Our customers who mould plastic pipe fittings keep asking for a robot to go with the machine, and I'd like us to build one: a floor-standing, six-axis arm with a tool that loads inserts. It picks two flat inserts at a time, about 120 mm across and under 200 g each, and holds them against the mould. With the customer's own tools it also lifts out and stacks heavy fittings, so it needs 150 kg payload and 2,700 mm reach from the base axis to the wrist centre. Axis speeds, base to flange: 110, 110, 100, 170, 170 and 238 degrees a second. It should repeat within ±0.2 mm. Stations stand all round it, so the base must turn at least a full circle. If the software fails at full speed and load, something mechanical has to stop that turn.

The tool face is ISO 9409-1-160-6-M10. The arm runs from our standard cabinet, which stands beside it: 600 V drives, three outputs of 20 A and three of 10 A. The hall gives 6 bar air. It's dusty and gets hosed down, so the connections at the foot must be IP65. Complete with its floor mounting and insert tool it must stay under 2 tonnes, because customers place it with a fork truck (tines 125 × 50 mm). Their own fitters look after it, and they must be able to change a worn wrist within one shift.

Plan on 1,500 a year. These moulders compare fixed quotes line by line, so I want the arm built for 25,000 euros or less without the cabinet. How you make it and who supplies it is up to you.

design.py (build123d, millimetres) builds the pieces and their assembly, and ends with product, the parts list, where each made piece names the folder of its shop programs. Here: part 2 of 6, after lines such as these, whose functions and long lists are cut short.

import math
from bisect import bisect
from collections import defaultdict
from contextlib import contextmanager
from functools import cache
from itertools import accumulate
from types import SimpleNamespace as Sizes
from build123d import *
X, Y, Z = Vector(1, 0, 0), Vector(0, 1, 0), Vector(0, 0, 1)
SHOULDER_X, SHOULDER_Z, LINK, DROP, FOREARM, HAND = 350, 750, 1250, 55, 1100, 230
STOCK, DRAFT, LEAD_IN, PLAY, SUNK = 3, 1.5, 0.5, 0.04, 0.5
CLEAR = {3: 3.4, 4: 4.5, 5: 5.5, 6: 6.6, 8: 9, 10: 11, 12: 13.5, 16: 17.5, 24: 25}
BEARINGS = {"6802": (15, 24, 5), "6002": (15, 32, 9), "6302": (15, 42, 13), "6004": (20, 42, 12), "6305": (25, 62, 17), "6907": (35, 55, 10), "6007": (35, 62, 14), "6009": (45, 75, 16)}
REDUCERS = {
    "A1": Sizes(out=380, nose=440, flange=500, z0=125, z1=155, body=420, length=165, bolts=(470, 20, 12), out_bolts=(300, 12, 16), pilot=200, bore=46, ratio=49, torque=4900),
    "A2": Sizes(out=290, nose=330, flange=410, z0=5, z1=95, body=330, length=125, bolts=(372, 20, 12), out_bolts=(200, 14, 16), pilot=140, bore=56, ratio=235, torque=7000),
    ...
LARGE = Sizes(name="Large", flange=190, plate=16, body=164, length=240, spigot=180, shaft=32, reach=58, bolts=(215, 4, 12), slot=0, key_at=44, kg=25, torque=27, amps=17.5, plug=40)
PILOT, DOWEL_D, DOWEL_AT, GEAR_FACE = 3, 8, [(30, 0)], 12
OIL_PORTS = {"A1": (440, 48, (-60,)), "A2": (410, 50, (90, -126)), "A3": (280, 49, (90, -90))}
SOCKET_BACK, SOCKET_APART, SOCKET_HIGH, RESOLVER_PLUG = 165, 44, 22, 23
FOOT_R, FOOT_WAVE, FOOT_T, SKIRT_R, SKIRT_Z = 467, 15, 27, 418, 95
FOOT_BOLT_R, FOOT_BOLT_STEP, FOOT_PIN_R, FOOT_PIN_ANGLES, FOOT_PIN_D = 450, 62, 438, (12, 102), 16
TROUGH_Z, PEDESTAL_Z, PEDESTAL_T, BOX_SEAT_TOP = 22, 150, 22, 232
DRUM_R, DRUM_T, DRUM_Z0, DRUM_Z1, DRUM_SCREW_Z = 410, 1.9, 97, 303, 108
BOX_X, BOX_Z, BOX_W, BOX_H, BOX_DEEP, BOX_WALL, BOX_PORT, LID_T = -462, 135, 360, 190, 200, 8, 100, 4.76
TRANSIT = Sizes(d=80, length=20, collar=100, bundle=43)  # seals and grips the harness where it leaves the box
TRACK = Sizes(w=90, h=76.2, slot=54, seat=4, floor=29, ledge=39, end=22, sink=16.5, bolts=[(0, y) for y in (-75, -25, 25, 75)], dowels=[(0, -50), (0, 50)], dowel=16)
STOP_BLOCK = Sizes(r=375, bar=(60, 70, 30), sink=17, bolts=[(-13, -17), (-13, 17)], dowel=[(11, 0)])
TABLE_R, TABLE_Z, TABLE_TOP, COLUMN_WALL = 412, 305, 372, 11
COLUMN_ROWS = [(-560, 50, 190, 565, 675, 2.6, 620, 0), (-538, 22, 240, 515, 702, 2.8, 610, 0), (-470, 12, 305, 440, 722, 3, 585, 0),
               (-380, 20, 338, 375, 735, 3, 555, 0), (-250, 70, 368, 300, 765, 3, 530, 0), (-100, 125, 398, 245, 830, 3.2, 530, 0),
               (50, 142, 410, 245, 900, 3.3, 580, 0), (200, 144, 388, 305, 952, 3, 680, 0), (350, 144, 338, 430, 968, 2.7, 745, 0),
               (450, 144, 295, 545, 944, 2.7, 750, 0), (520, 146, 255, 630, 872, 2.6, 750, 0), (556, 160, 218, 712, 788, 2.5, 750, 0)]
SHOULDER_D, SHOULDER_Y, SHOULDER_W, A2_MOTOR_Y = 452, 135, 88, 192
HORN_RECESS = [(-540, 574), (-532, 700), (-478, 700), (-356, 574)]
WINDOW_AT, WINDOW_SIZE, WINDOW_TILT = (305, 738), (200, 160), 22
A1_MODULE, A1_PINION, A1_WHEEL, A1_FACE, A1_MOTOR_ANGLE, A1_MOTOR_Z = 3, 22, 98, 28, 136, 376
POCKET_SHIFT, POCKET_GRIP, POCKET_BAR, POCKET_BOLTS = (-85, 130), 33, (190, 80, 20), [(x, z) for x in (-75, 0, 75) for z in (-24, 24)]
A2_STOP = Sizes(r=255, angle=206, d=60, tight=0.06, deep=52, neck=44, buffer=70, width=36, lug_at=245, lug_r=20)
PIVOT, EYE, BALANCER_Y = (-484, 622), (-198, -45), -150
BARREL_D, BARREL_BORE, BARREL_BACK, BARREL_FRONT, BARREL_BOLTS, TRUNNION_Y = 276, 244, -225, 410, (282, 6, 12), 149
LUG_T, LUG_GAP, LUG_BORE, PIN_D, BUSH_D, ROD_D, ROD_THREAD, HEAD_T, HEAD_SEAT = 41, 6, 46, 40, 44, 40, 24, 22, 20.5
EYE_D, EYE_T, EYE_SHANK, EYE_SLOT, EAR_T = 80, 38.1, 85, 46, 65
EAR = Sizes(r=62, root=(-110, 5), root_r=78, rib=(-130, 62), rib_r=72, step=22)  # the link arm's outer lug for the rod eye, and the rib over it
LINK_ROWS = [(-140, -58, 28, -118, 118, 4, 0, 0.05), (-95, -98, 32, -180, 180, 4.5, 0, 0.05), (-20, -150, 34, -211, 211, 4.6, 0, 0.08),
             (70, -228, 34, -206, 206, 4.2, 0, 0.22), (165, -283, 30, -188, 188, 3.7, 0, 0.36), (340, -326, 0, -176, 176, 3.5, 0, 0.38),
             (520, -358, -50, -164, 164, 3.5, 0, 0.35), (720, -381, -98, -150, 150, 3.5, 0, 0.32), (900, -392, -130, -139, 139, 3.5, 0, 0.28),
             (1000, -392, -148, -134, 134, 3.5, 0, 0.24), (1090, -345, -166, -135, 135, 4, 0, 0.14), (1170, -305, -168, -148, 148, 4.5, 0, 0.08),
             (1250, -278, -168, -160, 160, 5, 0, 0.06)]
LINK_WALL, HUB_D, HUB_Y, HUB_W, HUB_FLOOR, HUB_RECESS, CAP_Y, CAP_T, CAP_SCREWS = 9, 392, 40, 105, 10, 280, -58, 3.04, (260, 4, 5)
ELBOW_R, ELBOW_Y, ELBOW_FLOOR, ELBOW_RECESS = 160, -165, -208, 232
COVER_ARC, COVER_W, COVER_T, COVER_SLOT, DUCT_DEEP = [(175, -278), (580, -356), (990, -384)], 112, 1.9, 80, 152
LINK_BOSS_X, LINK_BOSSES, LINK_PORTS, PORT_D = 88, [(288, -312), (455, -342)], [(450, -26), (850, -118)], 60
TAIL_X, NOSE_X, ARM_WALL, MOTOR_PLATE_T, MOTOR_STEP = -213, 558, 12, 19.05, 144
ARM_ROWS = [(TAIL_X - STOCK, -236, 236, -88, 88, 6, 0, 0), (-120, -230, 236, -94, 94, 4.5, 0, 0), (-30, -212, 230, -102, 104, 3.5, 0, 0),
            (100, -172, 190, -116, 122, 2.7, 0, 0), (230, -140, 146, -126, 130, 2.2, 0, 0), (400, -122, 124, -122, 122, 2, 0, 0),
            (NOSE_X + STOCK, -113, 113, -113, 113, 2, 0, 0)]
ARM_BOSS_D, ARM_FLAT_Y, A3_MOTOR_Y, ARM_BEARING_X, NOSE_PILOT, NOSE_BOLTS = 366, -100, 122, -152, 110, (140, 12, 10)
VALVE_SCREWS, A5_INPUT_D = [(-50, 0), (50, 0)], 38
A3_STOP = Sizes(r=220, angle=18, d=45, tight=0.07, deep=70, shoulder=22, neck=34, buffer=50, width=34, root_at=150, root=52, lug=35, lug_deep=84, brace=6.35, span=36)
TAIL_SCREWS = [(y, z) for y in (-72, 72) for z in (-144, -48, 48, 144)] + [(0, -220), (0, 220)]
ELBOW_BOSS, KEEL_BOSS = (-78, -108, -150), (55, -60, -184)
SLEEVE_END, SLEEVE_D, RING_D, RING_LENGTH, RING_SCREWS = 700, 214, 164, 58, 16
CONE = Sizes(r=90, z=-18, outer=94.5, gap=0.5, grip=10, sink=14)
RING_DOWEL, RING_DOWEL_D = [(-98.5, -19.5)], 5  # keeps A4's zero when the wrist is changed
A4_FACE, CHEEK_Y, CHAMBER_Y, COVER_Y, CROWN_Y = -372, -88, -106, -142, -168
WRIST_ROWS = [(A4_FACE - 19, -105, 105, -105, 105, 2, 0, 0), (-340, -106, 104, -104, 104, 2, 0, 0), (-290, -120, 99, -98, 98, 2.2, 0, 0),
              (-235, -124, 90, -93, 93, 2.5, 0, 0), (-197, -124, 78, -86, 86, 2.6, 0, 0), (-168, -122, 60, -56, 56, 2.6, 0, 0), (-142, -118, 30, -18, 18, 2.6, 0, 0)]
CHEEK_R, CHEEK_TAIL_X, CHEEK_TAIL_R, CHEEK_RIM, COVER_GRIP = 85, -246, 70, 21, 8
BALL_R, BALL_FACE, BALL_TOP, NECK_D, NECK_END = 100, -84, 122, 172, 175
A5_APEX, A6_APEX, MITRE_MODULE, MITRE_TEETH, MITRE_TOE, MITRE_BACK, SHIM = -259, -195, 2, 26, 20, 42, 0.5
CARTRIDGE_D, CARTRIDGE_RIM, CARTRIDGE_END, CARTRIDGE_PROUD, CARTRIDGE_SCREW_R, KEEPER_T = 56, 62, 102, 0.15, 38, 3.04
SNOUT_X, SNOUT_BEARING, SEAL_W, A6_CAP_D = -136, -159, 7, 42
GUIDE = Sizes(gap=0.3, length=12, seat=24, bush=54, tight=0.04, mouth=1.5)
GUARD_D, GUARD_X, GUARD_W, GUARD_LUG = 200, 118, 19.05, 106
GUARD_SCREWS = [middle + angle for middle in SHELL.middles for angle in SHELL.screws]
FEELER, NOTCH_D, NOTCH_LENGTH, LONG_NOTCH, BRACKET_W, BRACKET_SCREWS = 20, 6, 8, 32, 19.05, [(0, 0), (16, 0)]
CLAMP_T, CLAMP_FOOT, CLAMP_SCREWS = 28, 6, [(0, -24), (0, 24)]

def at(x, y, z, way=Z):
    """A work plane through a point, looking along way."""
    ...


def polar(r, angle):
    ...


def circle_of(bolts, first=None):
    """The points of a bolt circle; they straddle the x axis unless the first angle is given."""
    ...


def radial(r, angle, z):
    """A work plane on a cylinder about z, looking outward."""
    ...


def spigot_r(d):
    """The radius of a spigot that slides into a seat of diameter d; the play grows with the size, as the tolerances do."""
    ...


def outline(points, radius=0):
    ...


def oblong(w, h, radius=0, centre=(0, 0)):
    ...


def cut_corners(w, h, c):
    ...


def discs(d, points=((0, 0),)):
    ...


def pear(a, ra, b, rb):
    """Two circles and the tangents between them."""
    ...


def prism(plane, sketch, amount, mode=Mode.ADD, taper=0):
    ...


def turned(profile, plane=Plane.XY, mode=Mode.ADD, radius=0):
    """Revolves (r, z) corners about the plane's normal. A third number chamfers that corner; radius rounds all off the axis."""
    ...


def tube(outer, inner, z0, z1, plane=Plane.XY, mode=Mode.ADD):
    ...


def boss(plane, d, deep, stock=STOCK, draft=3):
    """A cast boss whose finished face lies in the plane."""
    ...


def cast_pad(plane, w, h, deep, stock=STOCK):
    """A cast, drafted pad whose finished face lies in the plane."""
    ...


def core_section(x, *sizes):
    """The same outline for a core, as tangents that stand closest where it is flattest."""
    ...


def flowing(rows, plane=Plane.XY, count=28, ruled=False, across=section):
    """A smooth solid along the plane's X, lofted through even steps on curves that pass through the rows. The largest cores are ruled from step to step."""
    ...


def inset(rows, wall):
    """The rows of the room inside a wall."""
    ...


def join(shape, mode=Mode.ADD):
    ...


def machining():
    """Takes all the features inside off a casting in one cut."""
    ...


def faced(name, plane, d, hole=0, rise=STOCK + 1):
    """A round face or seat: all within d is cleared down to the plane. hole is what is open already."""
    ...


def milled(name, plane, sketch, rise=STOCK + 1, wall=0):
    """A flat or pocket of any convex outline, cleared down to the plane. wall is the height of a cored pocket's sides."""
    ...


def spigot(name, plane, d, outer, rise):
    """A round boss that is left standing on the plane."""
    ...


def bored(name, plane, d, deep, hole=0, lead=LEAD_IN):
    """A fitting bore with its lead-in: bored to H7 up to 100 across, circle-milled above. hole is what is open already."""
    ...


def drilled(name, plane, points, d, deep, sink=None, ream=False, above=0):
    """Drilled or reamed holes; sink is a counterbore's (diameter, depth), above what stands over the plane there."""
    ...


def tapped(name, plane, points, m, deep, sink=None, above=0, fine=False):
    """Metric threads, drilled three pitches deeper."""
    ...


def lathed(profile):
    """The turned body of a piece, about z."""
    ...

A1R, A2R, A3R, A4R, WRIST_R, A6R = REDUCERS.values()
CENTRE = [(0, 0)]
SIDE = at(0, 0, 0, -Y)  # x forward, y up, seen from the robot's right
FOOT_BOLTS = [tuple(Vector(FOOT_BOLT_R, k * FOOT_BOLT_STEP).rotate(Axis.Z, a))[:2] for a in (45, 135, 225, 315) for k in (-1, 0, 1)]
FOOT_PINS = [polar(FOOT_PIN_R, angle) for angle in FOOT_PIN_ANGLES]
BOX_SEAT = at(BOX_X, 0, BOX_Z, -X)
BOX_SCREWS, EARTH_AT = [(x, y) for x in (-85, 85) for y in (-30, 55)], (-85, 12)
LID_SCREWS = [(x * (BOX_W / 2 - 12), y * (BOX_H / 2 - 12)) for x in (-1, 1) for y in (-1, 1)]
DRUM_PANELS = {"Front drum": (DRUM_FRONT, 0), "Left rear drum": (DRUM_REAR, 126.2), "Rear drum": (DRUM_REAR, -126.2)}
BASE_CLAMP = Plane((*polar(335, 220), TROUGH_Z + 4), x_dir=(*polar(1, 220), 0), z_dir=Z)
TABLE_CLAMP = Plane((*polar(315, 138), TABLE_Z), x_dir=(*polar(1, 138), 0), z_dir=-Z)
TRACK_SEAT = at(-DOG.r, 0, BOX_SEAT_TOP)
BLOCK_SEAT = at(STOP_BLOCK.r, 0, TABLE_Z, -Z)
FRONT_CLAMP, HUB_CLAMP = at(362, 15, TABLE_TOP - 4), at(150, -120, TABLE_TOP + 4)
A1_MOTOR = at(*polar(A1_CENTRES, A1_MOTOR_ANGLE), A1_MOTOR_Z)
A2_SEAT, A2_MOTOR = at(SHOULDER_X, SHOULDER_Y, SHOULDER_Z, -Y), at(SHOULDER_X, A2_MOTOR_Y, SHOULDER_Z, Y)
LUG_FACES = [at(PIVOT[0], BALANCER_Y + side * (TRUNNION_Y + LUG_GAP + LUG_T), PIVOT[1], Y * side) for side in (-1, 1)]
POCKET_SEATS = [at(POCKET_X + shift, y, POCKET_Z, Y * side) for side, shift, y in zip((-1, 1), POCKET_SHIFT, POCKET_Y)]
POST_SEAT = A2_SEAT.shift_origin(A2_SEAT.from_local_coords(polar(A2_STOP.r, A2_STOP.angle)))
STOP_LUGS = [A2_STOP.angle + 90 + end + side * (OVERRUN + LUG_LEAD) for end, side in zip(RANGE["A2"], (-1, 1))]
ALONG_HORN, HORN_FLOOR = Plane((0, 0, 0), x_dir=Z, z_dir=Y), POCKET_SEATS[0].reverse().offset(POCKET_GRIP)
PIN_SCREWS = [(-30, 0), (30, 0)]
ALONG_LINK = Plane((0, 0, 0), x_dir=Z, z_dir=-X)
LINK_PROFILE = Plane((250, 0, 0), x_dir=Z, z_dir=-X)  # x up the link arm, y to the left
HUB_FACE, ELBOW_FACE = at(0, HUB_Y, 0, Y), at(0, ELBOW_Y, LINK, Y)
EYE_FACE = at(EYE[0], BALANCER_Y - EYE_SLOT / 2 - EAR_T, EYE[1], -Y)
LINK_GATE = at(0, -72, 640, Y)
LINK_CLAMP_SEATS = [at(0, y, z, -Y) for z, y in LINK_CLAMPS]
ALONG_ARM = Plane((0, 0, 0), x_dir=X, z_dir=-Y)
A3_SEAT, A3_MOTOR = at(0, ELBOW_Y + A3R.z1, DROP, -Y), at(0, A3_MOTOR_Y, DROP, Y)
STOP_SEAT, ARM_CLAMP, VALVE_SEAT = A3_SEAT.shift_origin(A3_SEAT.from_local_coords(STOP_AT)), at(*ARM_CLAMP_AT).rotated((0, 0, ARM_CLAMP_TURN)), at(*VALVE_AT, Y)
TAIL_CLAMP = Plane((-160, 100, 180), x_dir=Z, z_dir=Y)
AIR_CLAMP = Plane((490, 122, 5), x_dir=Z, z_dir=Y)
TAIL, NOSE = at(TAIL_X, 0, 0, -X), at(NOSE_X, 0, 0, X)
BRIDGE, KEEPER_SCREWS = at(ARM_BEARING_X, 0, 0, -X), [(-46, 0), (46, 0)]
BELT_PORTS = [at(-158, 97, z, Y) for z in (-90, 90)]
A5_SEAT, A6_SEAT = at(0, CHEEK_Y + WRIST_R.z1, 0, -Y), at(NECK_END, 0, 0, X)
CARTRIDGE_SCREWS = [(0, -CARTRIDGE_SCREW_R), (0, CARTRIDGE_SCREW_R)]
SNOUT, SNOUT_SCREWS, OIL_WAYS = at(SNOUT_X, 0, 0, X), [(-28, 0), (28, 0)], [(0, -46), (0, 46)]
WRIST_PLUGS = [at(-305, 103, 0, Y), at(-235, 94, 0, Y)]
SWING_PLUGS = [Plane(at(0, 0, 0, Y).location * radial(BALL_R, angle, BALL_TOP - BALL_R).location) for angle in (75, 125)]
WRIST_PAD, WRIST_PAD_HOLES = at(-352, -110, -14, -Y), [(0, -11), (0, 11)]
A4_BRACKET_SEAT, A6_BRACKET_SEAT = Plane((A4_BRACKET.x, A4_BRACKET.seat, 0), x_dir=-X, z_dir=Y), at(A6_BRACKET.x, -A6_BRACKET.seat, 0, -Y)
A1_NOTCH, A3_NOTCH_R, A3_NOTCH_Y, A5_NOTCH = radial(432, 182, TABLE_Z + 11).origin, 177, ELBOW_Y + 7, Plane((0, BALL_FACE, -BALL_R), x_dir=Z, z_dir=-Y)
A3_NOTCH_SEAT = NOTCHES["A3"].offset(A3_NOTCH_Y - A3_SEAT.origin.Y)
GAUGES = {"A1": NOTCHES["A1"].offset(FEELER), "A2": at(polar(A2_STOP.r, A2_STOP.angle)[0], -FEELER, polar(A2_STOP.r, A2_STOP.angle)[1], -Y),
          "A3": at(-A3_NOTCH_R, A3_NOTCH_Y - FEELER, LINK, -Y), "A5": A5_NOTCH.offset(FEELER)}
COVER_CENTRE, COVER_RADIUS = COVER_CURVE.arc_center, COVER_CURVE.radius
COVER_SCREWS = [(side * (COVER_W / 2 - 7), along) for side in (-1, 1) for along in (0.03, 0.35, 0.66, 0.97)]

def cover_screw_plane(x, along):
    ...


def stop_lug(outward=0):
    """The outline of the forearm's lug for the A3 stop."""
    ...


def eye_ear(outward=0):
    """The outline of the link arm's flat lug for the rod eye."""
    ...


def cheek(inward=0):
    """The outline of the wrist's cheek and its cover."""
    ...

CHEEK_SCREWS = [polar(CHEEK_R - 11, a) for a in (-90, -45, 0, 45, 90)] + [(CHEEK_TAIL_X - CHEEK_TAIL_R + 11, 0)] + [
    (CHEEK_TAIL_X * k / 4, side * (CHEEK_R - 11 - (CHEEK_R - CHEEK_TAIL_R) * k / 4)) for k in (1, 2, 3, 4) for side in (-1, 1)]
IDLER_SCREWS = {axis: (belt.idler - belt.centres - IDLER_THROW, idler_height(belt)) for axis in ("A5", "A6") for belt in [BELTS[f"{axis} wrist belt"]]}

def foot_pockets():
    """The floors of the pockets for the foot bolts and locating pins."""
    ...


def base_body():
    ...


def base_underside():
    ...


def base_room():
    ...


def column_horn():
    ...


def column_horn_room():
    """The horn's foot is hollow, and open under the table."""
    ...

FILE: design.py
def column_tray():
    """Rises from the table under the barrel, between the horn and the column's body."""
    with BuildPart() as part:
        prism(SIDE.offset(-110), outline([(-205, 326), (-402, 413), (-409, 399), (-215, 314)], 5), 420)
        turned([(0, TABLE_Z), (TABLE_R - 4, TABLE_Z), (308, TABLE_TOP - 9), (0, TABLE_TOP - 9)], mode=Mode.SUBTRACT)
    return part.part


@cache
def column_body():
    with BuildPart() as part:
        join(flowing(COLUMN_ROWS))
        prism(at(0, 0, TABLE_Z + 22), oblong(1400, 1400), -200, Mode.SUBTRACT)
        prism(A1_MOTOR.offset(-30), oblong(226, 226, 45), 600, Mode.SUBTRACT)  # well for the A1 motor
        turned([(0, TABLE_Z - STOCK), (252, TABLE_Z - STOCK), (255, TABLE_TOP - 15, 6), (308, TABLE_TOP - 15), (TABLE_R - 18, TABLE_Z + 3),
                (TABLE_R, TABLE_Z + 3), (TABLE_R - 1, TABLE_Z + 17, 4), (310, TABLE_TOP, 12), (0, TABLE_TOP)])
        turned([(0, STOCK), (SHOULDER_D / 2, STOCK), (SHOULDER_D / 2 + 2, -SHOULDER_W, 6), (180, -SHOULDER_W - 30), (0, -SHOULDER_W - 30)], A2_SEAT)
        join(column_horn())
        boss(LUG_FACES[0].reverse().offset(LUG_T), 100, 25, stock=0)
        boss(LUG_FACES[1].reverse().offset(LUG_T), 110, 60, stock=0)
        join(column_tray())
        join(column_horn_room(), Mode.SUBTRACT)
        prism(HORN_FLOOR, oblong(POCKET_BAR[0] - 4, POCKET_BAR[1] + 4, 16), 30, Mode.SUBTRACT)  # recess for the fork pocket's screws
        for seat, deep in zip(POCKET_SEATS, (20, 52)):
            cast_pad(seat, *POCKET_BAR[:2], deep)
        boss(POST_SEAT.offset(-0.5), 96, 62)
        prism(BLOCK_SEAT.offset(STOCK), oblong(*STOP_BLOCK.bar[:2], 10), -20)  # pad for A1's stop block
        prism(BLOCK_SEAT.offset(STOCK - 1), oblong(34, 66, 8, (STOP_BLOCK.bolts[0][0] + 1, 0)), -32)
        prism(GAUGES["A1"], pear((0, 0), 12, (36, 0), 20), -16)  # ear for the gauge cartridge
        cast_pad(A1_MOTOR, 186, 186, 15)
        for seat, deep in ((FRONT_CLAMP, 36), (HUB_CLAMP, 10), (TABLE_CLAMP, 54)):
            cast_pad(seat, 40, 76, deep, stock=0)
        join([Solid.make_cylinder(d / 2 - STOCK, deep + 20, face.offset(-deep)) for face, d, deep in
              [*[(face, LUG_BORE, LUG_T + 2) for face in LUG_FACES], (POST_SEAT, A2_STOP.d, A2_STOP.deep + 2)]], Mode.SUBTRACT)  # cored bores
    return part.part


@cache
def column_room():
    with BuildPart() as part:
        join(flowing(inset(COLUMN_ROWS, COLUMN_WALL)[1:-2], count=14, ruled=True, across=core_section))
        prism(at(0, 0, TABLE_TOP - 6), oblong(1400, 1400), -200, Mode.SUBTRACT)
        prism(A1_MOTOR.offset(-30), oblong(256, 256, 60), 600, Mode.SUBTRACT)
        tube(SHOULDER_D + 30, 0, -80, STOCK, A2_MOTOR, Mode.SUBTRACT)
        tube(100, 0, -80, STOCK, LUG_FACES[1], Mode.SUBTRACT)
        tube(92, 0, -60, 0, POST_SEAT, Mode.SUBTRACT)
        with BuildSketch(at(WINDOW_AT[0], A2_MOTOR_Y + STOCK, WINDOW_AT[1], Y)):
            Ellipse(*WINDOW_SIZE, rotation=-WINDOW_TILT)
        extrude(amount=280, clean=False)  # oval recess for the A2 motor
        turned([(0, 40), (A2R.body / 2 - STOCK, 40), (A2R.body / 2 - STOCK, -34), (LARGE.spigot / 2 - STOCK, -34), (LARGE.spigot / 2 - STOCK, -80), (0, -80)], A2_SEAT)
        tube(120, 0, STOCK + 2, 330, LUG_FACES[1])  # way in for the inner trunnion pin
        prism(at(0, 0, TABLE_Z - 40), pear(polar(318, 102), 48, polar(318, 76), 48), 135)  # slot for the harness
        prism(at(0, 100, 0, Y), discs(84, [(HUB_CLAMP.origin.X - 10, -428)]), 130)  # ports for the hoses
        tube(84, 0, 0, 260, at(130, 292, 425, X))
        tube(110, 0, 90, 150, at(A1_MOTOR.origin.X, A1_MOTOR.origin.Y, A1_MOTOR_Z + SOCKET_BACK, Y))
    return part.part


@cache
def column_underside():
    """The gear chamber of A1."""
    with BuildPart() as part:
        turned([(0, TABLE_Z - 40), (A1R.body / 2 - STOCK, TABLE_Z - 40), (A1R.body / 2 - STOCK, TABLE_TOP - 21, 4), (0, TABLE_TOP - 21)])
        tube(80, 0, -62, 40, A1_MOTOR)
    return part.part


def cover_band(outward, inward, z0, z1):
    """A band of the link arm's profile that runs along the cable cover."""
    with BuildSketch(mode=Mode.PRIVATE) as sketch:
        with Locations(COVER_CENTRE):
            Circle(COVER_RADIUS + outward)
            Circle(COVER_RADIUS - inward, mode=Mode.SUBTRACT)
        add(oblong(z1 - z0, 1200, centre=((z0 + z1) / 2, 0)), mode=Mode.INTERSECT)
    return sketch.sketch


@cache
def link_arm_body():
    z, y0, y1, _, _, *rest = LINK_ROWS[-1]
    crown = [(z + polar(ELBOW_R, a)[1], y0 + polar(26, a)[1], y1, -polar(ELBOW_R, a)[0], polar(ELBOW_R, a)[0], *rest) for a in (15, 30, 45, 60, 72, 83)]
    with BuildPart() as part:
        join(flowing(LINK_ROWS + crown, ALONG_LINK, 48))
        prism(LINK_PROFILE, cover_band(60, 0, 60, 1120), 500, Mode.SUBTRACT)  # seat of the cable cover
        turned([(0, STOCK), (HUB_D / 2, STOCK), (HUB_D / 2, -HUB_W, 10), (0, -HUB_W)], at(0, HUB_Y, 0, Y))
        boss(at(0, ELBOW_Y, LINK, Y), 270, 25)
        for face, r in ((HUB_FACE, A2R), (ELBOW_FACE, A3R)):
            tube(r.pilot - 2 * STOCK, 0, -9, 9, face, Mode.SUBTRACT)
        tube(112, 0, -EYE_SLOT / 2, EYE_SLOT / 2, at(EYE[0], BALANCER_Y, EYE[1], Y), Mode.SUBTRACT)
        prism(SIDE.offset(EYE_SLOT / 2 - BALANCER_Y), pear(EYE, 52, EAR.rib, EAR.rib_r), EAR_T - EAR.step)  # fork for the rod eye
        prism(SIDE.offset(EYE_SLOT / 2 - BALANCER_Y), eye_ear(), EAR_T + STOCK)
        prism(SIDE.offset(-BALANCER_Y - EYE_SLOT / 2), pear(EYE, 55, (-135, 20), 62), -75)
        tube(PIN_D - 2 * STOCK, 0, -142, 10, EYE_FACE, Mode.SUBTRACT)
        for angle in STOP_LUGS:
            prism(SIDE.offset(20), pear(polar(180, angle), 32, polar(A2_STOP.lug_at, angle), A2_STOP.lug_r), -56)
        prism(SIDE.offset(FEELER), pear(polar(190, A2_STOP.angle), 24, polar(A2_STOP.r, A2_STOP.angle), 12), -16)  # lugs for the gauge cartridges
        prism(GAUGES["A3"], pear((0, 0), 12, (62, 0), 22), -16)
        for z, y in LINK_BOSSES:
            for x in (-LINK_BOSS_X, LINK_BOSS_X):
                boss(at(x, y, z, -Y), 32, 45, stock=0, draft=6)
        for z, y in LINK_PORTS:
            boss(at(0, y + 10, z, Y), PORT_D + 20, 26)
        boss(LINK_GATE, 56, 18)
    return part.part


@cache
def link_arm_room():
    with BuildPart() as part:
        join(flowing(inset(LINK_ROWS, LINK_WALL)[3:11], ALONG_LINK, 20, ruled=True))
        prism(LINK_PROFILE, cover_band(-DUCT_DEEP, DUCT_DEEP + LINK_WALL, 0, LINK), 500, Mode.SUBTRACT)  # web between cable duct and box section
        tube(HUB_RECESS + 30, 0, -60, 135, SIDE, Mode.SUBTRACT)
        prism(at(0, 0, 985), oblong(400, 200, centre=(0, ELBOW_FLOOR + 96)), 200, Mode.SUBTRACT)
        prism(LINK_PROFILE.offset(250 - COVER_W / 2 - 4), cover_band(30, 18, 150, 1020), COVER_W + 8, Mode.SUBTRACT)  # lips for the cover screws
        prism(LINK_CLAMP_SEATS[0], oblong(40, 90, 10), -24, Mode.SUBTRACT)
        prism(LINK_CLAMP_SEATS[0], oblong(78, 76, 5), 140)
        prism(LINK_PROFILE.offset(250 - COVER_SLOT / 2), cover_band(30, 50, 100, 1050), COVER_SLOT)
        turned([(0, -HUB_FLOOR - 6), (48, -HUB_FLOOR - 6), (52, -HUB_FLOOR + STOCK), (120, -HUB_FLOOR + STOCK), (121, -CAP_Y), (HUB_RECESS / 2 + 1, -CAP_Y), (HUB_RECESS / 2 + 8, 330), (0, 330)], SIDE)
        prism(SIDE.offset(-ELBOW_FLOOR), pear((0, 1052), 58, (0, LINK), ELBOW_RECESS / 2), 220)
        prism(LINK_CLAMP_SEATS[1], oblong(40, 76, 10), -40, Mode.SUBTRACT)
        turned([(0, -1), (78, -1), (73, 5), (0, 5)], at(0, ELBOW_FLOOR, LINK, -Y), Mode.SUBTRACT)
        for z, y in LINK_PORTS:
            tube(PORT_D - 2 * STOCK, 0, -40, 50, at(0, y, z, Y))
    return part.part


@cache
def link_arm_hub_room():
    """The groove that lightens the hub."""
    with BuildPart() as part:
        turned([(148, 45), (150, -72, 8), (181, -72, 8), (183, 45)], HUB_FACE)
        prism(SIDE.offset(45), discs(50, [polar(166, angle) for angle in STOP_LUGS]), -81, Mode.SUBTRACT)  # webs behind the stop lugs
    return part.part


@cache
def forearm_body():
    with BuildPart() as part:
        join(flowing(ARM_ROWS, ALONG_ARM))
        prism(at(0, 0, -300), outline([(-260, ARM_FLAT_Y), (270, ARM_FLAT_Y), (400, ARM_FLAT_Y - 4), (470, ARM_FLAT_Y - 32), (470, -200), (-260, -200)]), 600, Mode.SUBTRACT)  # flat that clears the link arm
        turned([(0, STOCK), (ARM_BOSS_D / 2 - 4, STOCK, 8), (ARM_BOSS_D / 2, -45), (ARM_BOSS_D / 2 + 3, A3_SEAT.origin.Y), (ARM_BOSS_D / 2 - 35, A3_SEAT.origin.Y - 60), (0, A3_SEAT.origin.Y - 60)], A3_SEAT)
        cast_pad(A3_MOTOR, 196, 196, 60)
        prism(A3_SEAT.offset(STOCK - 0.5), stop_lug(), -A3_STOP.lug_deep - STOCK)
        tube(A3_STOP.d - 2 * STOCK, 0, -A3_STOP.deep - 2, 20, STOP_SEAT, Mode.SUBTRACT)  # cored bore
        boss(A3_NOTCH_SEAT.offset(-0.5), 26, 60)
        cast_pad(VALVE_SEAT, 130, 50, 35)
        cast_pad(ARM_CLAMP, 80, 76, 60, stock=0)
        for seat in (TAIL_CLAMP, AIR_CLAMP):
            cast_pad(seat, 40, 76, 34, stock=0)
        join(flowing([(10, -215, -185, -8, 8, 2, 0, 0), (40, -214, -180, -32, 32, 3, 0, 0), (110, -192, -158, -34, 34, 3, 0, 0), (185, -168, -138, -28, 28, 3, 0, 0),
                      (215, -152, -135, -8, 8, 2, 0, 0)], ALONG_ARM, 12))  # keel under the cone
        for port in BELT_PORTS:
            boss(port, PORT_D + 14, 14)
        for place, d in ((ELBOW_BOSS, 60), (KEEL_BOSS, 36)):
            boss(at(*place, -Y), d, 45, stock=0)
    return part.part


@cache
def forearm_room():
    with BuildPart() as part:
        join(flowing(inset(ARM_ROWS, ARM_WALL), ALONG_ARM, 20))
        turned([(0, 0), (ARM_BOSS_D / 2 - ARM_WALL, 0), (ARM_BOSS_D / 2 - ARM_WALL, A3_SEAT.origin.Y), (ARM_BOSS_D / 2 - 42, A3_SEAT.origin.Y - 48), (0, A3_SEAT.origin.Y - 48)], A3_SEAT)
        prism(at(0, 0, -300), outline([(TAIL_X + 22, ARM_FLAT_Y + ARM_WALL), (NOSE_X - 26, ARM_FLAT_Y + ARM_WALL), (NOSE_X - 26, 200), (TAIL_X + 22, 200)]), 600, Mode.INTERSECT)
        prism(A3_MOTOR.offset(-32), oblong(196, 196, 20), 60, Mode.SUBTRACT)
        prism(at(ARM_BEARING_X - STOCK, 0, 0, X), oblong(300, 120), 25, Mode.SUBTRACT)  # bridge for the shaft bearing
        prism(TAIL.offset(40), oblong(112, 400, 40), -70)
        tube(NOSE_PILOT - 2 * STOCK, 0, -40, 50, NOSE)
        tube(A3R.body - 2 * STOCK, 0, -93, 40, A3_SEAT)
        tube(LARGE.spigot - 2 * STOCK, 0, -40, 40, A3_MOTOR)
        for port in BELT_PORTS:
            tube(PORT_D - 2 * STOCK, 0, -40, 30, port)
    return part.part


@cache
def wrist_body_body():
    with BuildPart() as part:
        join(flowing(WRIST_ROWS, count=20))
        prism(SIDE.offset(-CHEEK_Y - STOCK), cheek(), CHEEK_Y - COVER_Y + 2 * STOCK)
        cast_pad(SNOUT, 78, 48, 32)
        cast_pad(WRIST_PAD, 26, 46, 12, stock=0)
        for plug in WRIST_PLUGS:
            boss(plug, 32, 14)
        prism(GAUGES["A5"], pear((0, 0), 12, (26, 0), 18), GAUGES["A5"].origin.Y - CHEEK_Y - 2)  # lug for the gauge cartridge
    return part.part


@cache
def wrist_body_room():
    line = at(0, 0, 0, X)
    with BuildPart() as part:
        turned([(0, A4_FACE + 27), (93, A4_FACE + 27, 8), (88, -290), (80, -235), (67, -197), (40, SNOUT_BEARING - 4), (0, SNOUT_BEARING - 4)], line)
        turned([(0, A4_FACE), (42, A4_FACE), (39, A5_APEX - MITRE_BACK + 5), (0, A5_APEX - MITRE_BACK + 5)], line, Mode.SUBTRACT)  # boss for the A5 stub
        prism(SIDE.offset(MITRE_BACK), pear((A5_APEX, 0), 37, (A6_APEX, 0), 37), 80, Mode.SUBTRACT)  # bosses for the cartridges
        turned([(0, -430), (89, -430), (89, A4_FACE - STOCK), (26, A4_FACE - STOCK), (26, -280), (0, -280)], line)
        for x in (A5_APEX, A6_APEX):
            tube(CARTRIDGE_D - 2 * STOCK, 0, 30, 120, at(x, 0, 0, -Y))
        prism(SIDE.offset(STOCK - CHAMBER_Y), cheek(CHEEK_RIM + STOCK), 70)
    return part.part


@cache
def wrist_cover_body():
    high = COVER_Y - CROWN_Y
    with BuildPart() as part:
        loft([at(0, 0, z) * cheek(inward) for z, inward in ((-STOCK, 0), (4, 2), (12, 7), (21, 19), (high, 40))])
    return part.part


@cache
def wrist_cover_room():
    with BuildPart() as part:
        loft([at(0, 0, z) * cheek(CHEEK_RIM + inward) for z, inward in ((-20, 1), (-STOCK, 0), (15, 1), (19.5, 7))], ruled=True)
        turned([(0, -7.5), (12, -7.5), (15, 0), (0, 0)], COVER_FILLER, Mode.SUBTRACT)
    return part.part


@cache
def swing_housing_body():
    with BuildPart() as part:
        with BuildSketch():
            with BuildLine():
                Polyline((0, BALL_TOP), (0, BALL_FACE - STOCK), (-BALL_R + 3, BALL_FACE - STOCK), (-BALL_R, BALL_TOP - BALL_R))
                RadiusArc((-BALL_R, BALL_TOP - BALL_R), (0, BALL_TOP), BALL_R)
            make_face()
        revolve(axis=Axis.Y)
        turned([(0, 0), (NECK_D / 2 - 4, 0), (NECK_D / 2 - 4, GUARD_X - 12), (NECK_D / 2 + 2, GUARD_X), (NECK_D / 2 + 2, NECK_END + STOCK), (0, NECK_END + STOCK)], at(0, 0, 0, X))
        boss(A5_NOTCH.offset(-0.5), 18, 22)
    return part.part


@cache
def swing_housing_room():
    with BuildPart() as part:
        turned([(0, -125), (88, -125), (88, A5_SEAT.origin.Y - STOCK), (72, A5_SEAT.origin.Y - STOCK), (72, -36), (86, -26), (88, 34), (72, 74), (38, 102), (0, 102)], at(0, 0, 0, Y))
        tube(58, 0, MITRE_BACK - STOCK, 120, at(0, 0, 0, Y), Mode.SUBTRACT)  # boss for the far bearing
        tube(74, 0, MITRE_BACK, 110, at(0, 0, 0, X), Mode.SUBTRACT)  # boss for the cartridge
        turned([(0, 20), (25, 20), (25, CARTRIDGE_END + STOCK), (65, CARTRIDGE_END + STOCK), (65, NECK_END + 45), (0, NECK_END + 45)], at(0, 0, 0, X))
    return part.part


DRAINS, TABLE_HOLES, COLUMN_HOLES = circle_of((640, 4), 0), [polar(285, a) for a in (18, -20, -48)], [(30, 780), (30, 520), (215, 500)]
ARM_VENTS = [(-110, -122), (114, 8)]
A1_FILLER, COVER_FILLER = at(60, -20, TABLE_TOP), at(-46, 8, COVER_Y - CROWN_Y - 2)


def gauge_hole(seat):
    tapped("gauge cartridge", seat, CENTRE, 8, 8)
    drilled("feeler way", seat, CENTRE, 4, FEELER - 1)


def notch_hole(face, deep=NOTCH_LENGTH):
    drilled("notch pin", face, CENTRE, NOTCH_D, deep + 1, ream=True)


def oil_ports(size):
    d, z, angles = OIL_PORTS[size]
    return [radial(d / 2 - 1, angle, z) for angle in angles]


def make_base():
    with BuildPart() as part, machining():
        join(base_body())
        join(base_room(), Mode.SUBTRACT)
        join(base_underside(), Mode.SUBTRACT)
        under = at(0, 0, PEDESTAL_Z - PEDESTAL_T, -Z)
        faced("foot", at(0, 0, 0, -Z), 980, 430)
        faced("screw seat", under, 340, 180)
        faced("reducer seat", at(0, 0, PEDESTAL_Z), 420, 180)
        bored("pilot", at(0, 0, PEDESTAL_Z), A1R.pilot, PEDESTAL_T + 1, A1R.pilot - 12)
        drilled("reducer bolts", at(0, 0, PEDESTAL_Z), circle_of(A1R.out_bolts), CLEAR[16], PEDESTAL_T + 1)
        for pocket in foot_pockets():
            milled("pocket floor", at(0, 0, FOOT_T), pocket, STOCK)
        drilled("foot bolts", at(0, 0, 0, -Z), FOOT_BOLTS, CLEAR[24], FOOT_T + 1)
        drilled("locating pins", at(0, 0, 0, -Z), [(x, -y) for x, y in FOOT_PINS], FOOT_PIN_D, FOOT_T + 2, ream=True)
        drilled("drains", at(0, 0, TROUGH_Z), DRAINS, 9, TROUGH_Z + STOCK + 1)
        tapped("clamp screws", BASE_CLAMP, CLAMP_SCREWS, 8, 12)
        tapped("box and earth screws", BOX_SEAT, BOX_SCREWS + [EARTH_AT], 8, 16)
        milled("track seat", at(BOX_X + 22, 0, BOX_SEAT_TOP), oblong(64, 240, 11))
        tapped("track screws", TRACK_SEAT, TRACK.bolts, 16, 30)
        drilled("track dowels", TRACK_SEAT, TRACK.dowels, TRACK.dowel, 23, ream=True)
        for panel, middle in DRUM_PANELS.values():
            for angle in panel.screws:
                tapped("drum screw", radial(DRUM_R, middle + angle, DRUM_SCREW_Z), CENTRE, 6, 16)
    return part.part

def make_column():
    with BuildPart() as part, machining():
        join(column_body())
        join(column_room(), Mode.SUBTRACT)
        join(column_underside(), Mode.SUBTRACT)
        under = at(0, 0, TABLE_Z, -Z)
        faced("A1 seat", under, 516, 400)
        bored("A1 spigot", under, A1R.body, 12, A1R.body - 2 * STOCK)
        tapped("A1 bolts", under, circle_of(A1R.bolts), 12, 24)
        milled("stop block seat", BLOCK_SEAT, oblong(STOP_BLOCK.bar[0] + 22, STOP_BLOCK.bar[1] + 22, 11))
        tapped("stop block screws", BLOCK_SEAT, STOP_BLOCK.bolts, 16, 21)
        drilled("stop block dowel", BLOCK_SEAT, STOP_BLOCK.dowel, TRACK.dowel, 16, ream=True)
        milled("A1 motor seat", A1_MOTOR, oblong(200, 200, 30))
        faced("A1 motor spigot", A1_MOTOR.offset(-5), LARGE.spigot, 70, 5)
        tapped("A1 motor screws", A1_MOTOR, circle_of(LARGE.bolts), 12, 30)
        faced("A2 seat", A2_SEAT, SHOULDER_D + 10, 310)
        faced("A2 recess", A2_SEAT.offset(-36), A2R.body - 2 * STOCK - 1, 160, STOCK)
        bored("A2 spigot", A2_SEAT, A2R.body, 36, A2R.body - 2 * STOCK - 1)
        tapped("A2 bolts", A2_SEAT, circle_of(A2R.bolts), 12, 27)
        faced("A2 motor seat", A2_MOTOR, 256, 160, 6)
        bored("A2 motor spigot", A2_MOTOR, LARGE.spigot, 23, LARGE.spigot - 2 * STOCK)
        tapped("A2 motor screws", A2_MOTOR, circle_of(LARGE.bolts), 12, 25)
        milled("outer pin seat", SIDE.offset(-LUG_FACES[0].origin.Y), outline(HORN_RECESS, 14), 7)
        faced("inner pin seat", LUG_FACES[1], 80, rise=6)
        for face in LUG_FACES:
            bored("trunnion bore", face, LUG_BORE, LUG_T + 1, LUG_BORE - 2 * STOCK)
            tapped("pin screws", face, PIN_SCREWS, 6, 14)
        for seat in POCKET_SEATS:
            milled("fork pocket seat", seat, oblong(POCKET_BAR[0] + 26, POCKET_BAR[1] + 26, 26))
        drilled("fork pocket screws", POCKET_SEATS[0], POCKET_BOLTS, CLEAR[16], POCKET_GRIP + 1)
        tapped("fork pocket screws", POCKET_SEATS[1], POCKET_BOLTS[:4], 16, 28.5)
        tapped("fork pocket screws", POCKET_SEATS[1], POCKET_BOLTS[4:], 16, 36)
        faced("stop post seat", POST_SEAT, 104)
        bored("stop post bore", POST_SEAT, A2_STOP.d, A2_STOP.deep, A2_STOP.d - 2 * STOCK)
        for seat in (FRONT_CLAMP, HUB_CLAMP, TABLE_CLAMP):
            tapped("clamp screws", seat, CLAMP_SCREWS, 8, 12)
        tapped("oil filler", A1_FILLER, CENTRE, 16, 25, fine=True)
        gauge_hole(GAUGES["A1"])
        drilled("table tooling holes", at(0, 0, TABLE_TOP), TABLE_HOLES, 8.5, 18)
        drilled("side tooling holes", SIDE.offset(-130), COLUMN_HOLES, 8.5, 80)
        drilled("side tooling holes", at(0, 415, 0, Y), [(x, -z) for x, z in COLUMN_HOLES], 8.5, 80)
    return part.part


def make_link_arm():
    with BuildPart() as part, machining():
        join(link_arm_body())
        join(link_arm_room(), Mode.SUBTRACT)
        join(link_arm_hub_room(), Mode.SUBTRACT)
        faced("gate pad", LINK_GATE, 58, rise=HUB_Y + STOCK - LINK_GATE.origin.Y)
        for axis, face, d in (("A2", HUB_FACE, HUB_D + 12), ("A3", ELBOW_FACE, 284)):
            r = REDUCERS[axis]
            faced(f"{axis} seat", face, d, r.pilot - 14)
            bored(f"{axis} pilot", face, r.pilot, PILOT + 1, r.pilot - 2 * STOCK)
            drilled("dowel", face.offset(-9), DOWEL_AT, DOWEL_D, 42, ream=True)
        hub_floor, cap_seat = at(0, HUB_FLOOR, 0, -Y), at(0, CAP_Y, 0, -Y)
        faced("screw seat", hub_floor, 232, 108)
        drilled("A2 bolts", HUB_FACE, circle_of(A2R.out_bolts), CLEAR[16], HUB_Y - HUB_FLOOR + 1)
        tapped("cap screws", cap_seat, circle_of(CAP_SCREWS), 5, 10)
        drilled("A3 bolts", at(0, ELBOW_FLOOR, LINK, -Y), circle_of(A3R.out_bolts), CLEAR[12], ELBOW_Y - ELBOW_FLOOR + 1, sink=(20, 13))
        milled("eye lug", SIDE.offset(-EYE_FACE.origin.Y), eye_ear(5))
        bored("eye pin bore", EYE_FACE, PIN_D, 145, PIN_D - 2 * STOCK)
        for z, y in LINK_PORTS:
            faced("core port", at(0, y + 10, z, Y), PORT_D + 10, rise=12)
            bored("core port", at(0, y + 10, z, Y), PORT_D, 14, PORT_D - 2 * STOCK)
        for seat in LINK_CLAMP_SEATS:
            tapped("clamp screws", seat, CLAMP_SCREWS, 8, 12)
        for screw in COVER_SCREWS:
            tapped("cover screw", cover_screw_plane(*screw), CENTRE, 5, 10, above=0.5)
        for z, y in LINK_BOSSES:
            tapped("accessory threads", at(0, y, z, -Y), [(-LINK_BOSS_X, 0), (LINK_BOSS_X, 0)], 8, 12)
        for axis in ("A2", "A3"):
            gauge_hole(GAUGES[axis])
    return part.part


def make_forearm():
    with BuildPart() as part, machining():
        join(forearm_body())
        join(forearm_room(), Mode.SUBTRACT)
        faced("A3 seat", A3_SEAT, ARM_BOSS_D + 4, 260)
        bored("A3 spigot", A3_SEAT, A3R.body, 92, A3R.body - 2 * STOCK)
        tapped("A3 bolts", A3_SEAT, circle_of(A3R.bolts), 10, 25)
        milled("stop lug", A3_SEAT, stop_lug(6))
        bored("stop post bore", STOP_SEAT, A3_STOP.d, A3_STOP.deep, A3_STOP.d - 2 * STOCK)
        milled("A3 motor seat", A3_MOTOR, oblong(212, 212, 26), 6)
        bored("A3 motor spigot", A3_MOTOR, LARGE.spigot, 8, LARGE.spigot - 2 * STOCK)
        tapped("A3 motor screws", A3_MOTOR, circle_of(LARGE.bolts), 12, 22)
        milled("valve seat", VALVE_SEAT, oblong(150, 70, 26))
        tapped("valve screws", VALVE_SEAT, VALVE_SCREWS, 6, 12)
        for port in BELT_PORTS:
            faced("belt port", port, PORT_D + 20)
            bored("belt port", port, PORT_D, 14, PORT_D - 2 * STOCK)
        milled("tail face", TAIL, oblong(210, 500, 26))
        tapped("motor plate screws", TAIL, TAIL_SCREWS, 8, 16)
        faced("bridge", BRIDGE, 109)
        bored("shaft way", BRIDGE, 66, 24, lead=0)
        bored("bearing seat", BRIDGE, *BEARINGS["6009"][1:], 66)
        tapped("keeper screws", BRIDGE, KEEPER_SCREWS, 6, 15)
        faced("nose", NOSE, 236, 110)
        bored("nose pilot", NOSE, NOSE_PILOT, 27, NOSE_PILOT - 2 * STOCK)
        tapped("sleeve screws", NOSE, circle_of(NOSE_BOLTS), 10, 29.5)
        for seat in (ARM_CLAMP, TAIL_CLAMP, AIR_CLAMP):
            tapped("clamp screws", seat, CLAMP_SCREWS, 8, 12)
        drilled("vents", at(0, 130, 0, Y), ARM_VENTS, 8.5, 75)
        tapped("accessory thread", at(*KEEL_BOSS, -Y), CENTRE, 8, 12)
        faced("notch pin seat", A3_NOTCH_SEAT, 36)
        notch_hole(A3_NOTCH_SEAT, LONG_NOTCH + A3_NOTCH_Y - A3_SEAT.origin.Y)
        for port in oil_ports("A3"):
            drilled("ways to the oil plugs", Plane(at(0, ELBOW_Y, DROP, Y).location * port.location).offset(48), CENTRE, 25, 49)
    return part.part


def make_wrist_body():
    """EN-GJS-500-7. Its gear room shares its oil with the A4 reducer; the belt chamber is dry."""
    with BuildPart() as part, machining():
        join(wrist_body_body())
        join(wrist_body_room(), Mode.SUBTRACT)
        rear, floor, inside = at(A4_FACE, 0, 0, -X), at(0, CHAMBER_Y, 0, -Y), at(0, CHEEK_Y, 0, Y)
        pack, through = A5_APEX - MITRE_BACK - A4_FACE, CHEEK_Y - CHAMBER_Y + 1
        faced("skirt", rear.offset(A4R.z0), 224, 160)
        spigot("skirt rim", rear, 206, 244, A4R.z0 + STOCK)
        faced("A4 seat", rear, 184, 40, A4R.z0)
        bored("gear way", rear, 56, pack + 6, 52, lead=0)
        bored("bearing seat", rear, A4R.pilot, pack + 0.1, 56)
        tapped("A4 bolts", rear, circle_of(A4R.out_bolts), 10, 18.5)
        drilled("A4 dowel", rear, A4R.dowels, DOWEL_D, 12, ream=True)
        drilled("oil ways", rear, OIL_WAYS, 6, 29)
        for k in range(RING_SCREWS):
            drilled("skirt drains", Plane(rear.location * radial(106, 360 * (k + 0.5) / RING_SCREWS, A4R.z0 / 2).location), CENTRE, 7, 16)
        milled("snout", SNOUT, oblong(100, 70, 11))
        bored("stub way", SNOUT, 26, SNOUT_X - SNOUT_BEARING + 6, lead=0)
        bored("snout bearing seat", SNOUT, BEARINGS["6002"][1], SNOUT_X - SNOUT_BEARING, 26)
        tapped("buffer screws", SNOUT, SNOUT_SCREWS, 8, 14)
        milled("cover face", at(0, COVER_Y, 0, -Y), cheek(-6))
        milled("belt chamber", floor, cheek(CHEEK_RIM), wall=CHAMBER_Y - COVER_Y)
        milled("keeper seat", SIDE.offset(CARTRIDGE_END), pear((CHEEK_TAIL_X, 0), 48, (A5_APEX + A6_APEX - CHEEK_TAIL_X, 0), 48), wall=STOCK + 1)
        for x in (A5_APEX, A6_APEX):
            seat = at(x, -CARTRIDGE_END, 0, -Y)
            faced("cartridge rim", seat.offset(-4), CARTRIDGE_RIM + 0.4, CARTRIDGE_D - 2 * STOCK, 4)
            bored("cartridge bore", seat.offset(-4), CARTRIDGE_D, CARTRIDGE_END - MITRE_BACK + 4, CARTRIDGE_D - 2 * STOCK)
            tapped("keeper screws", seat, CARTRIDGE_SCREWS, 6, 11)
        bored("A5 pilot", floor, WRIST_R.pilot, through)
        drilled("A5 bolts", floor, circle_of(WRIST_R.out_bolts), CLEAR[8], through, sink=(14, 7))
        drilled("A5 dowel", inside, WRIST_R.dowels, DOWEL_D, 12, ream=True)
        tapped("tensioner screws", floor, list(IDLER_SCREWS.values()), 8, through + 2)
        tapped("cover screws", at(0, COVER_Y, 0, -Y), CHEEK_SCREWS, 6, 14)
        milled("A5 seat", inside, pear((0, 0), 116, (-14, 0), 116))
        for plug in WRIST_PLUGS:
            faced("plug seat", plug, 40)
            tapped("oil plug", plug, CENTRE, 16, 22, fine=True)
        milled("bracket seat", A4_BRACKET_SEAT, oblong(40, 64, 11, (8, 0)))
        tapped("bracket screws", A4_BRACKET_SEAT, BRACKET_SCREWS, 5, 8)
        tapped("accessory threads", WRIST_PAD, WRIST_PAD_HOLES, 6, 10)
        gauge_hole(GAUGES["A5"])
    return part.part


def make_wrist_cover():
    with BuildPart() as part, machining():
        join(wrist_cover_body())
        join(wrist_cover_room(), Mode.SUBTRACT)
        milled("joint face", at(0, 0, 0, -Z), cheek(-6))
        drilled("cover screws", at(0, 0, COVER_GRIP + 16), CHEEK_SCREWS, CLEAR[6], COVER_GRIP + 17, sink=(16, 16))
        faced("plug seat", COVER_FILLER, 34)
        tapped("belt gauge plug", COVER_FILLER, CENTRE, 16, 12, fine=True)
    return part.part


def make_swing_housing():
    """Ball and neck are one oil room with the A5 and A6 reducers."""
    with BuildPart() as part, machining():
        join(swing_housing_body())
        join(swing_housing_room(), Mode.SUBTRACT)
        far, wall, deep = at(0, MITRE_BACK, 0, -Y), at(CARTRIDGE_END, 0, 0, X), WRIST_R.length - WRIST_R.z1 + 1
        spigot("hose ring seat", at(GUARD_X - 8, 0, 0, X), NECK_D, NECK_D + 20, NECK_END + STOCK - GUARD_X + 8)
        faced("rim", at(0, BALL_FACE, 0, -Y), 224, 160)
        faced("A5 seat", A5_SEAT, WRIST_R.flange + 2, 130, A5_SEAT.origin.Y - BALL_FACE)
        faced("A5 recess", A5_SEAT.offset(-deep), WRIST_R.body - 1, rise=deep)
        bored("A5 spigot", A5_SEAT, WRIST_R.body, deep, WRIST_R.body - 1)
        tapped("A5 bolts", A5_SEAT, circle_of(WRIST_R.bolts), 6, 15)
        faced("bearing boss", far, 62)
        bored("bearing relief", far, 36, 15, lead=0)
        bored("bearing seat", far, *BEARINGS["6302"][1:], 36)
        faced("A6 seat", A6_SEAT, NECK_D + 12, 120)
        bored("A6 spigot", A6_SEAT, A6R.body, 25, A6R.body - 2 * STOCK)
        tapped("A6 bolts", A6_SEAT, circle_of(A6R.bolts), 6, 19)
        faced("cartridge wall", wall, 94)
        bored("cartridge bore", wall, CARTRIDGE_D, CARTRIDGE_END - MITRE_BACK + 1, CARTRIDGE_D - 2 * STOCK, lead=0)
        faced("cartridge rim", wall.offset(-4), CARTRIDGE_RIM + 0.4, CARTRIDGE_D, 4)
        tapped("keeper screws", wall, CARTRIDGE_SCREWS, 6, 15)
        drilled("oil ways", wall, [polar(56, angle) for angle in (-95, 0, 95)], 12, 44, above=STOCK)
        for angle in GUARD_SCREWS:
            tapped("hose ring screw", Plane(at(GUARD_X, 0, 0, X).location * radial(NECK_D / 2, angle, GUARD_W / 2).location), CENTRE, 6, 13)
        for plug in SWING_PLUGS:
            tapped("oil plug", plug, CENTRE, 16, 18, fine=True)
        milled("bracket seat", A6_BRACKET_SEAT, oblong(46, 70, 11, (13.5, 0)), 5)
        tapped("bracket screws", A6_BRACKET_SEAT, BRACKET_SCREWS, 5, 10.5)
        notch_hole(A5_NOTCH)
    return part.part


def star(r_body, r_lug):
    """A ring's outline with six lugs on the barrel's bolt circle."""
    return outline([polar(r, 30 * k) for k, r in enumerate((r_lug, r_body) * 6)], 18)


@cache
def barrel_body():
    with BuildPart() as part:
        turned([(0, BARREL_BACK - STOCK), (BARREL_D / 2 - 6, BARREL_BACK - STOCK, 14), (BARREL_D / 2 - 3, BARREL_FRONT - 10), (0, BARREL_FRONT - 10)])
        turned([(0, -75), (BARREL_D / 2 - 8, -75), (BARREL_D / 2 + 2, -55), (BARREL_D / 2 + 2, 55), (BARREL_D / 2 - 8, 75), (0, 75)])
        prism(at(0, 0, BARREL_FRONT + STOCK), star(139, 161), -36)
        for angle in range(0, 360, 60):
            prism(Plane.XZ.rotated((0, 0, angle)).offset(-6), outline([(125, -200), (144, -150), (152, BARREL_FRONT - 20), (125, BARREL_FRONT - 20)]), 12)
        for side in (-1, 1):
            boss(at(0, side * TRUNNION_Y, 0, Y * side), 80, 24)
    return part.part


@cache
def barrel_room():
    with BuildPart() as part:
        turned([(0, BARREL_BACK - 45), (PORT_D / 2 - 2, BARREL_BACK - 45), (PORT_D / 2 - 2, BARREL_BACK + 10), (BARREL_BORE / 2, BARREL_BACK + 10, 10), (BARREL_BORE / 2, BARREL_FRONT + 45), (0, BARREL_FRONT + 45)])
    return part.part


def make_barrel():
    with BuildPart() as part, machining():
        join(barrel_body())
        join(barrel_room(), Mode.SUBTRACT)
        faced("bottom", at(0, 0, BARREL_BACK, -Z), 270, 40)
        bored("core port", at(0, 0, BARREL_BACK, -Z), PORT_D, 11, PORT_D - 4)
        faced("mouth", at(0, 0, BARREL_FRONT), 330, 230)
        bored("mouth", at(0, 0, BARREL_FRONT), BARREL_BORE + 6, 8, BARREL_BORE)
        tapped("head screws", at(0, 0, BARREL_FRONT), circle_of(BARREL_BOLTS, 0), 12, 22.5)
        for side in (-1, 1):
            faced("trunnion face", at(0, side * TRUNNION_Y, 0, Y * side), 92)
            bored("bush seat", at(0, side * TRUNNION_Y, 0, Y * side), BUSH_D, 20)
    return part.part


@cache
def barrel_head_body():
    with BuildPart() as part:
        prism(at(0, 0, -6), star(140, 162), HEAD_T + 6, taper=DRAFT)
        turned([(45, HEAD_T - 7), (120, HEAD_T - 7), (126, HEAD_T + 1), (45, HEAD_T + 1)], mode=Mode.SUBTRACT)
        turned([(0, 5), (50, 5), (42, 55, 4), (0, 55)])
        for angle in range(0, 360, 60):
            loft([Plane.YZ.rotated((0, 0, angle)).offset(r) * outline([(-8, 10), (8, 10), (5, high), (-5, high)]) for r, high in ((36, 50), (128, HEAD_T - 1))], ruled=True)
        turned([(0, -7), (BUSH_D / 2 - STOCK - 2, -7), (BUSH_D / 2 - STOCK, 56), (0, 56)], mode=Mode.SUBTRACT)
    return part.part


def make_barrel_head():
    with BuildPart() as part, machining():
        join(barrel_head_body())
        spring_seat = at(0, 0, -STOCK, -Z)
        faced("spring seat", spring_seat, 330)
        spigot("joint face", at(0, 0, 0, -Z), 2 * spigot_r(BARREL_BORE + 6), 330, STOCK)
        bored("guide bush seat", spring_seat, BUSH_D, 59, BUSH_D - 2 * STOCK - 4)
        drilled("head screws", at(0, 0, 0, -Z), circle_of(BARREL_BOLTS, 0), CLEAR[12], HEAD_T + 1)
        for x, y in circle_of(BARREL_BOLTS, 0):
            faced("screw seat", at(x, y, HEAD_SEAT), 26, rise=HEAD_T - HEAD_SEAT + 1)
    return part.part


BOX_RIM, BOX_DRAFT = at(0, 0, BOX_DEEP + STOCK, -Z), 1.1
BREATHER = Plane(BOX_RIM.location * Pos(0, -BOX_H / 2, 0) * Rot(90 - BOX_DRAFT, 0, 0) * Pos(0, 25, 0))  # at the low end of the floor


@cache
def connector_box_body():
    """Its corners are full only at the rim, for the lid's screws, so that the wall is even."""
    with BuildPart() as part:
        prism(BOX_RIM, oblong(BOX_W, BOX_H, 14), 26, taper=BOX_DRAFT)
        prism(BOX_RIM, cut_corners(BOX_W / 2 - 0.5, BOX_H / 2 - 0.5, 24), BOX_DEEP + 2 * STOCK, taper=BOX_DRAFT)
    return part.part


@cache
def connector_box_room():
    room = cut_corners(BOX_W / 2 - BOX_WALL, BOX_H / 2 - BOX_WALL, 20)
    with BuildPart() as part:
        prism(BOX_RIM, room, BOX_DEEP + STOCK - BOX_WALL, taper=BOX_DRAFT)
        prism(BOX_RIM.reverse(), room, 25, taper=3)
        turned([(0, 0), (TRANSIT.collar / 2 + 2, 0), (TRANSIT.collar / 2, TRANSIT.length), (0, TRANSIT.length)], mode=Mode.SUBTRACT)
        turned([(0, -20), (TRANSIT.d / 2 - STOCK - 2, -20), (TRANSIT.d / 2 - STOCK, TRANSIT.length + 1), (0, TRANSIT.length + 1)])
    return part.part


def make_connector_box():
    with BuildPart() as part, machining():
        join(connector_box_body())
        join(connector_box_room(), Mode.SUBTRACT)
        milled("rim", at(0, 0, BOX_DEEP), oblong(BOX_W + 20, BOX_H + 20, 26))
        tapped("lid screws", at(0, 0, BOX_DEEP), LID_SCREWS, 6, 15)
        milled("back", at(0, 0, 0, -Z), oblong(BOX_W + 20, BOX_H + 20, 26))
        drilled("box and earth screws", at(0, 0, 0, -Z), [(x, -y) for x, y in BOX_SCREWS + [EARTH_AT]], CLEAR[8], BOX_WALL + 1)
        bored("transit seat", at(0, 0, 0, -Z), TRANSIT.d, TRANSIT.length + 1, TRANSIT.d - 2 * STOCK - 2)
        tapped("breather", BREATHER, CENTRE, 16, BOX_WALL + 4, fine=True)
    return part.part


# ======== Turned pieces
SLEEVE_LENGTH, SLEEVE_FLOOR = SLEEVE_END - NOSE_X, 16
SLEEVE_GUIDE = GUIDE.bush / 2 - 2  # the radius of the shoulder behind the guide bush
RING_PLANES = [Plane(radial(CONE.r, 360 * k / RING_SCREWS, CONE.z).location * Rot(0, -45, 0)) for k in range(RING_SCREWS)]


def ring_cone(r, gap=0):
    """The (r, z) of the ring's cone, or of the sleeve's, which stands the gap off it."""
    return r, CONE.z + r - CONE.r - gap * math.sqrt(2)


def wrist_sleeve_body():
    """The cast ring that the sleeve is turned from."""
    with BuildPart() as part:
        turned([(0, -4 - STOCK), (68, -4 - STOCK), (70, -STOCK), (116, -STOCK), (SLEEVE_D / 2 + STOCK, SLEEVE_LENGTH + STOCK), (0, SLEEVE_LENGTH + STOCK)])
    return part.part


def wrist_sleeve_room():
    r, top = RING_D / 2 - STOCK, SLEEVE_LENGTH + STOCK
    with BuildPart() as part:
        turned([(0, -30), (SLEEVE_GUIDE - 4, -30), (SLEEVE_GUIDE - STOCK, SLEEVE_FLOOR + STOCK), (r, SLEEVE_FLOOR + STOCK, 4), (r, top), (r - 2, top + 25), (0, top + 25)])
    return part.part


def make_wrist_sleeve():
    mouth, seat, well = CONE.outer + CONE.gap, GUIDE.length - 4, (SLEEVE_D / 2 - CONE.r) * math.sqrt(2) + CONE.sink / 2 + 2
    cone = [(r, SLEEVE_LENGTH + z) for r, z in (ring_cone(mouth, CONE.gap), ring_cone(RING_D / 2, CONE.gap))]
    with BuildPart() as part, machining():
        lathed([(GUIDE.bush / 2, -4, LEAD_IN), (spigot_r(NOSE_PILOT), -4, LEAD_IN), (spigot_r(NOSE_PILOT), 0), (113, 0, 1), (SLEEVE_D / 2, SLEEVE_LENGTH - 28), (SLEEVE_D / 2, SLEEVE_LENGTH, 1),
                (mouth, SLEEVE_LENGTH, LEAD_IN), *cone, (RING_D / 2, SLEEVE_FLOOR), (SLEEVE_GUIDE, SLEEVE_FLOOR), (SLEEVE_GUIDE, seat), (GUIDE.bush / 2, seat)])
        drilled("sleeve screws", at(0, 0, 0, -Z), circle_of(NOSE_BOLTS), CLEAR[10], SLEEVE_FLOOR + 1)
        drilled("wrist dowel", at(0, 0, SLEEVE_LENGTH), RING_DOWEL, RING_DOWEL_D, 10, ream=True)
        for plane in RING_PLANES:
            drilled("wrist screw", Plane(Pos(0, 0, SLEEVE_LENGTH) * plane.offset(well).location), CENTRE, CLEAR[8], well, sink=(CONE.sink, well - CONE.grip))
    return part.part
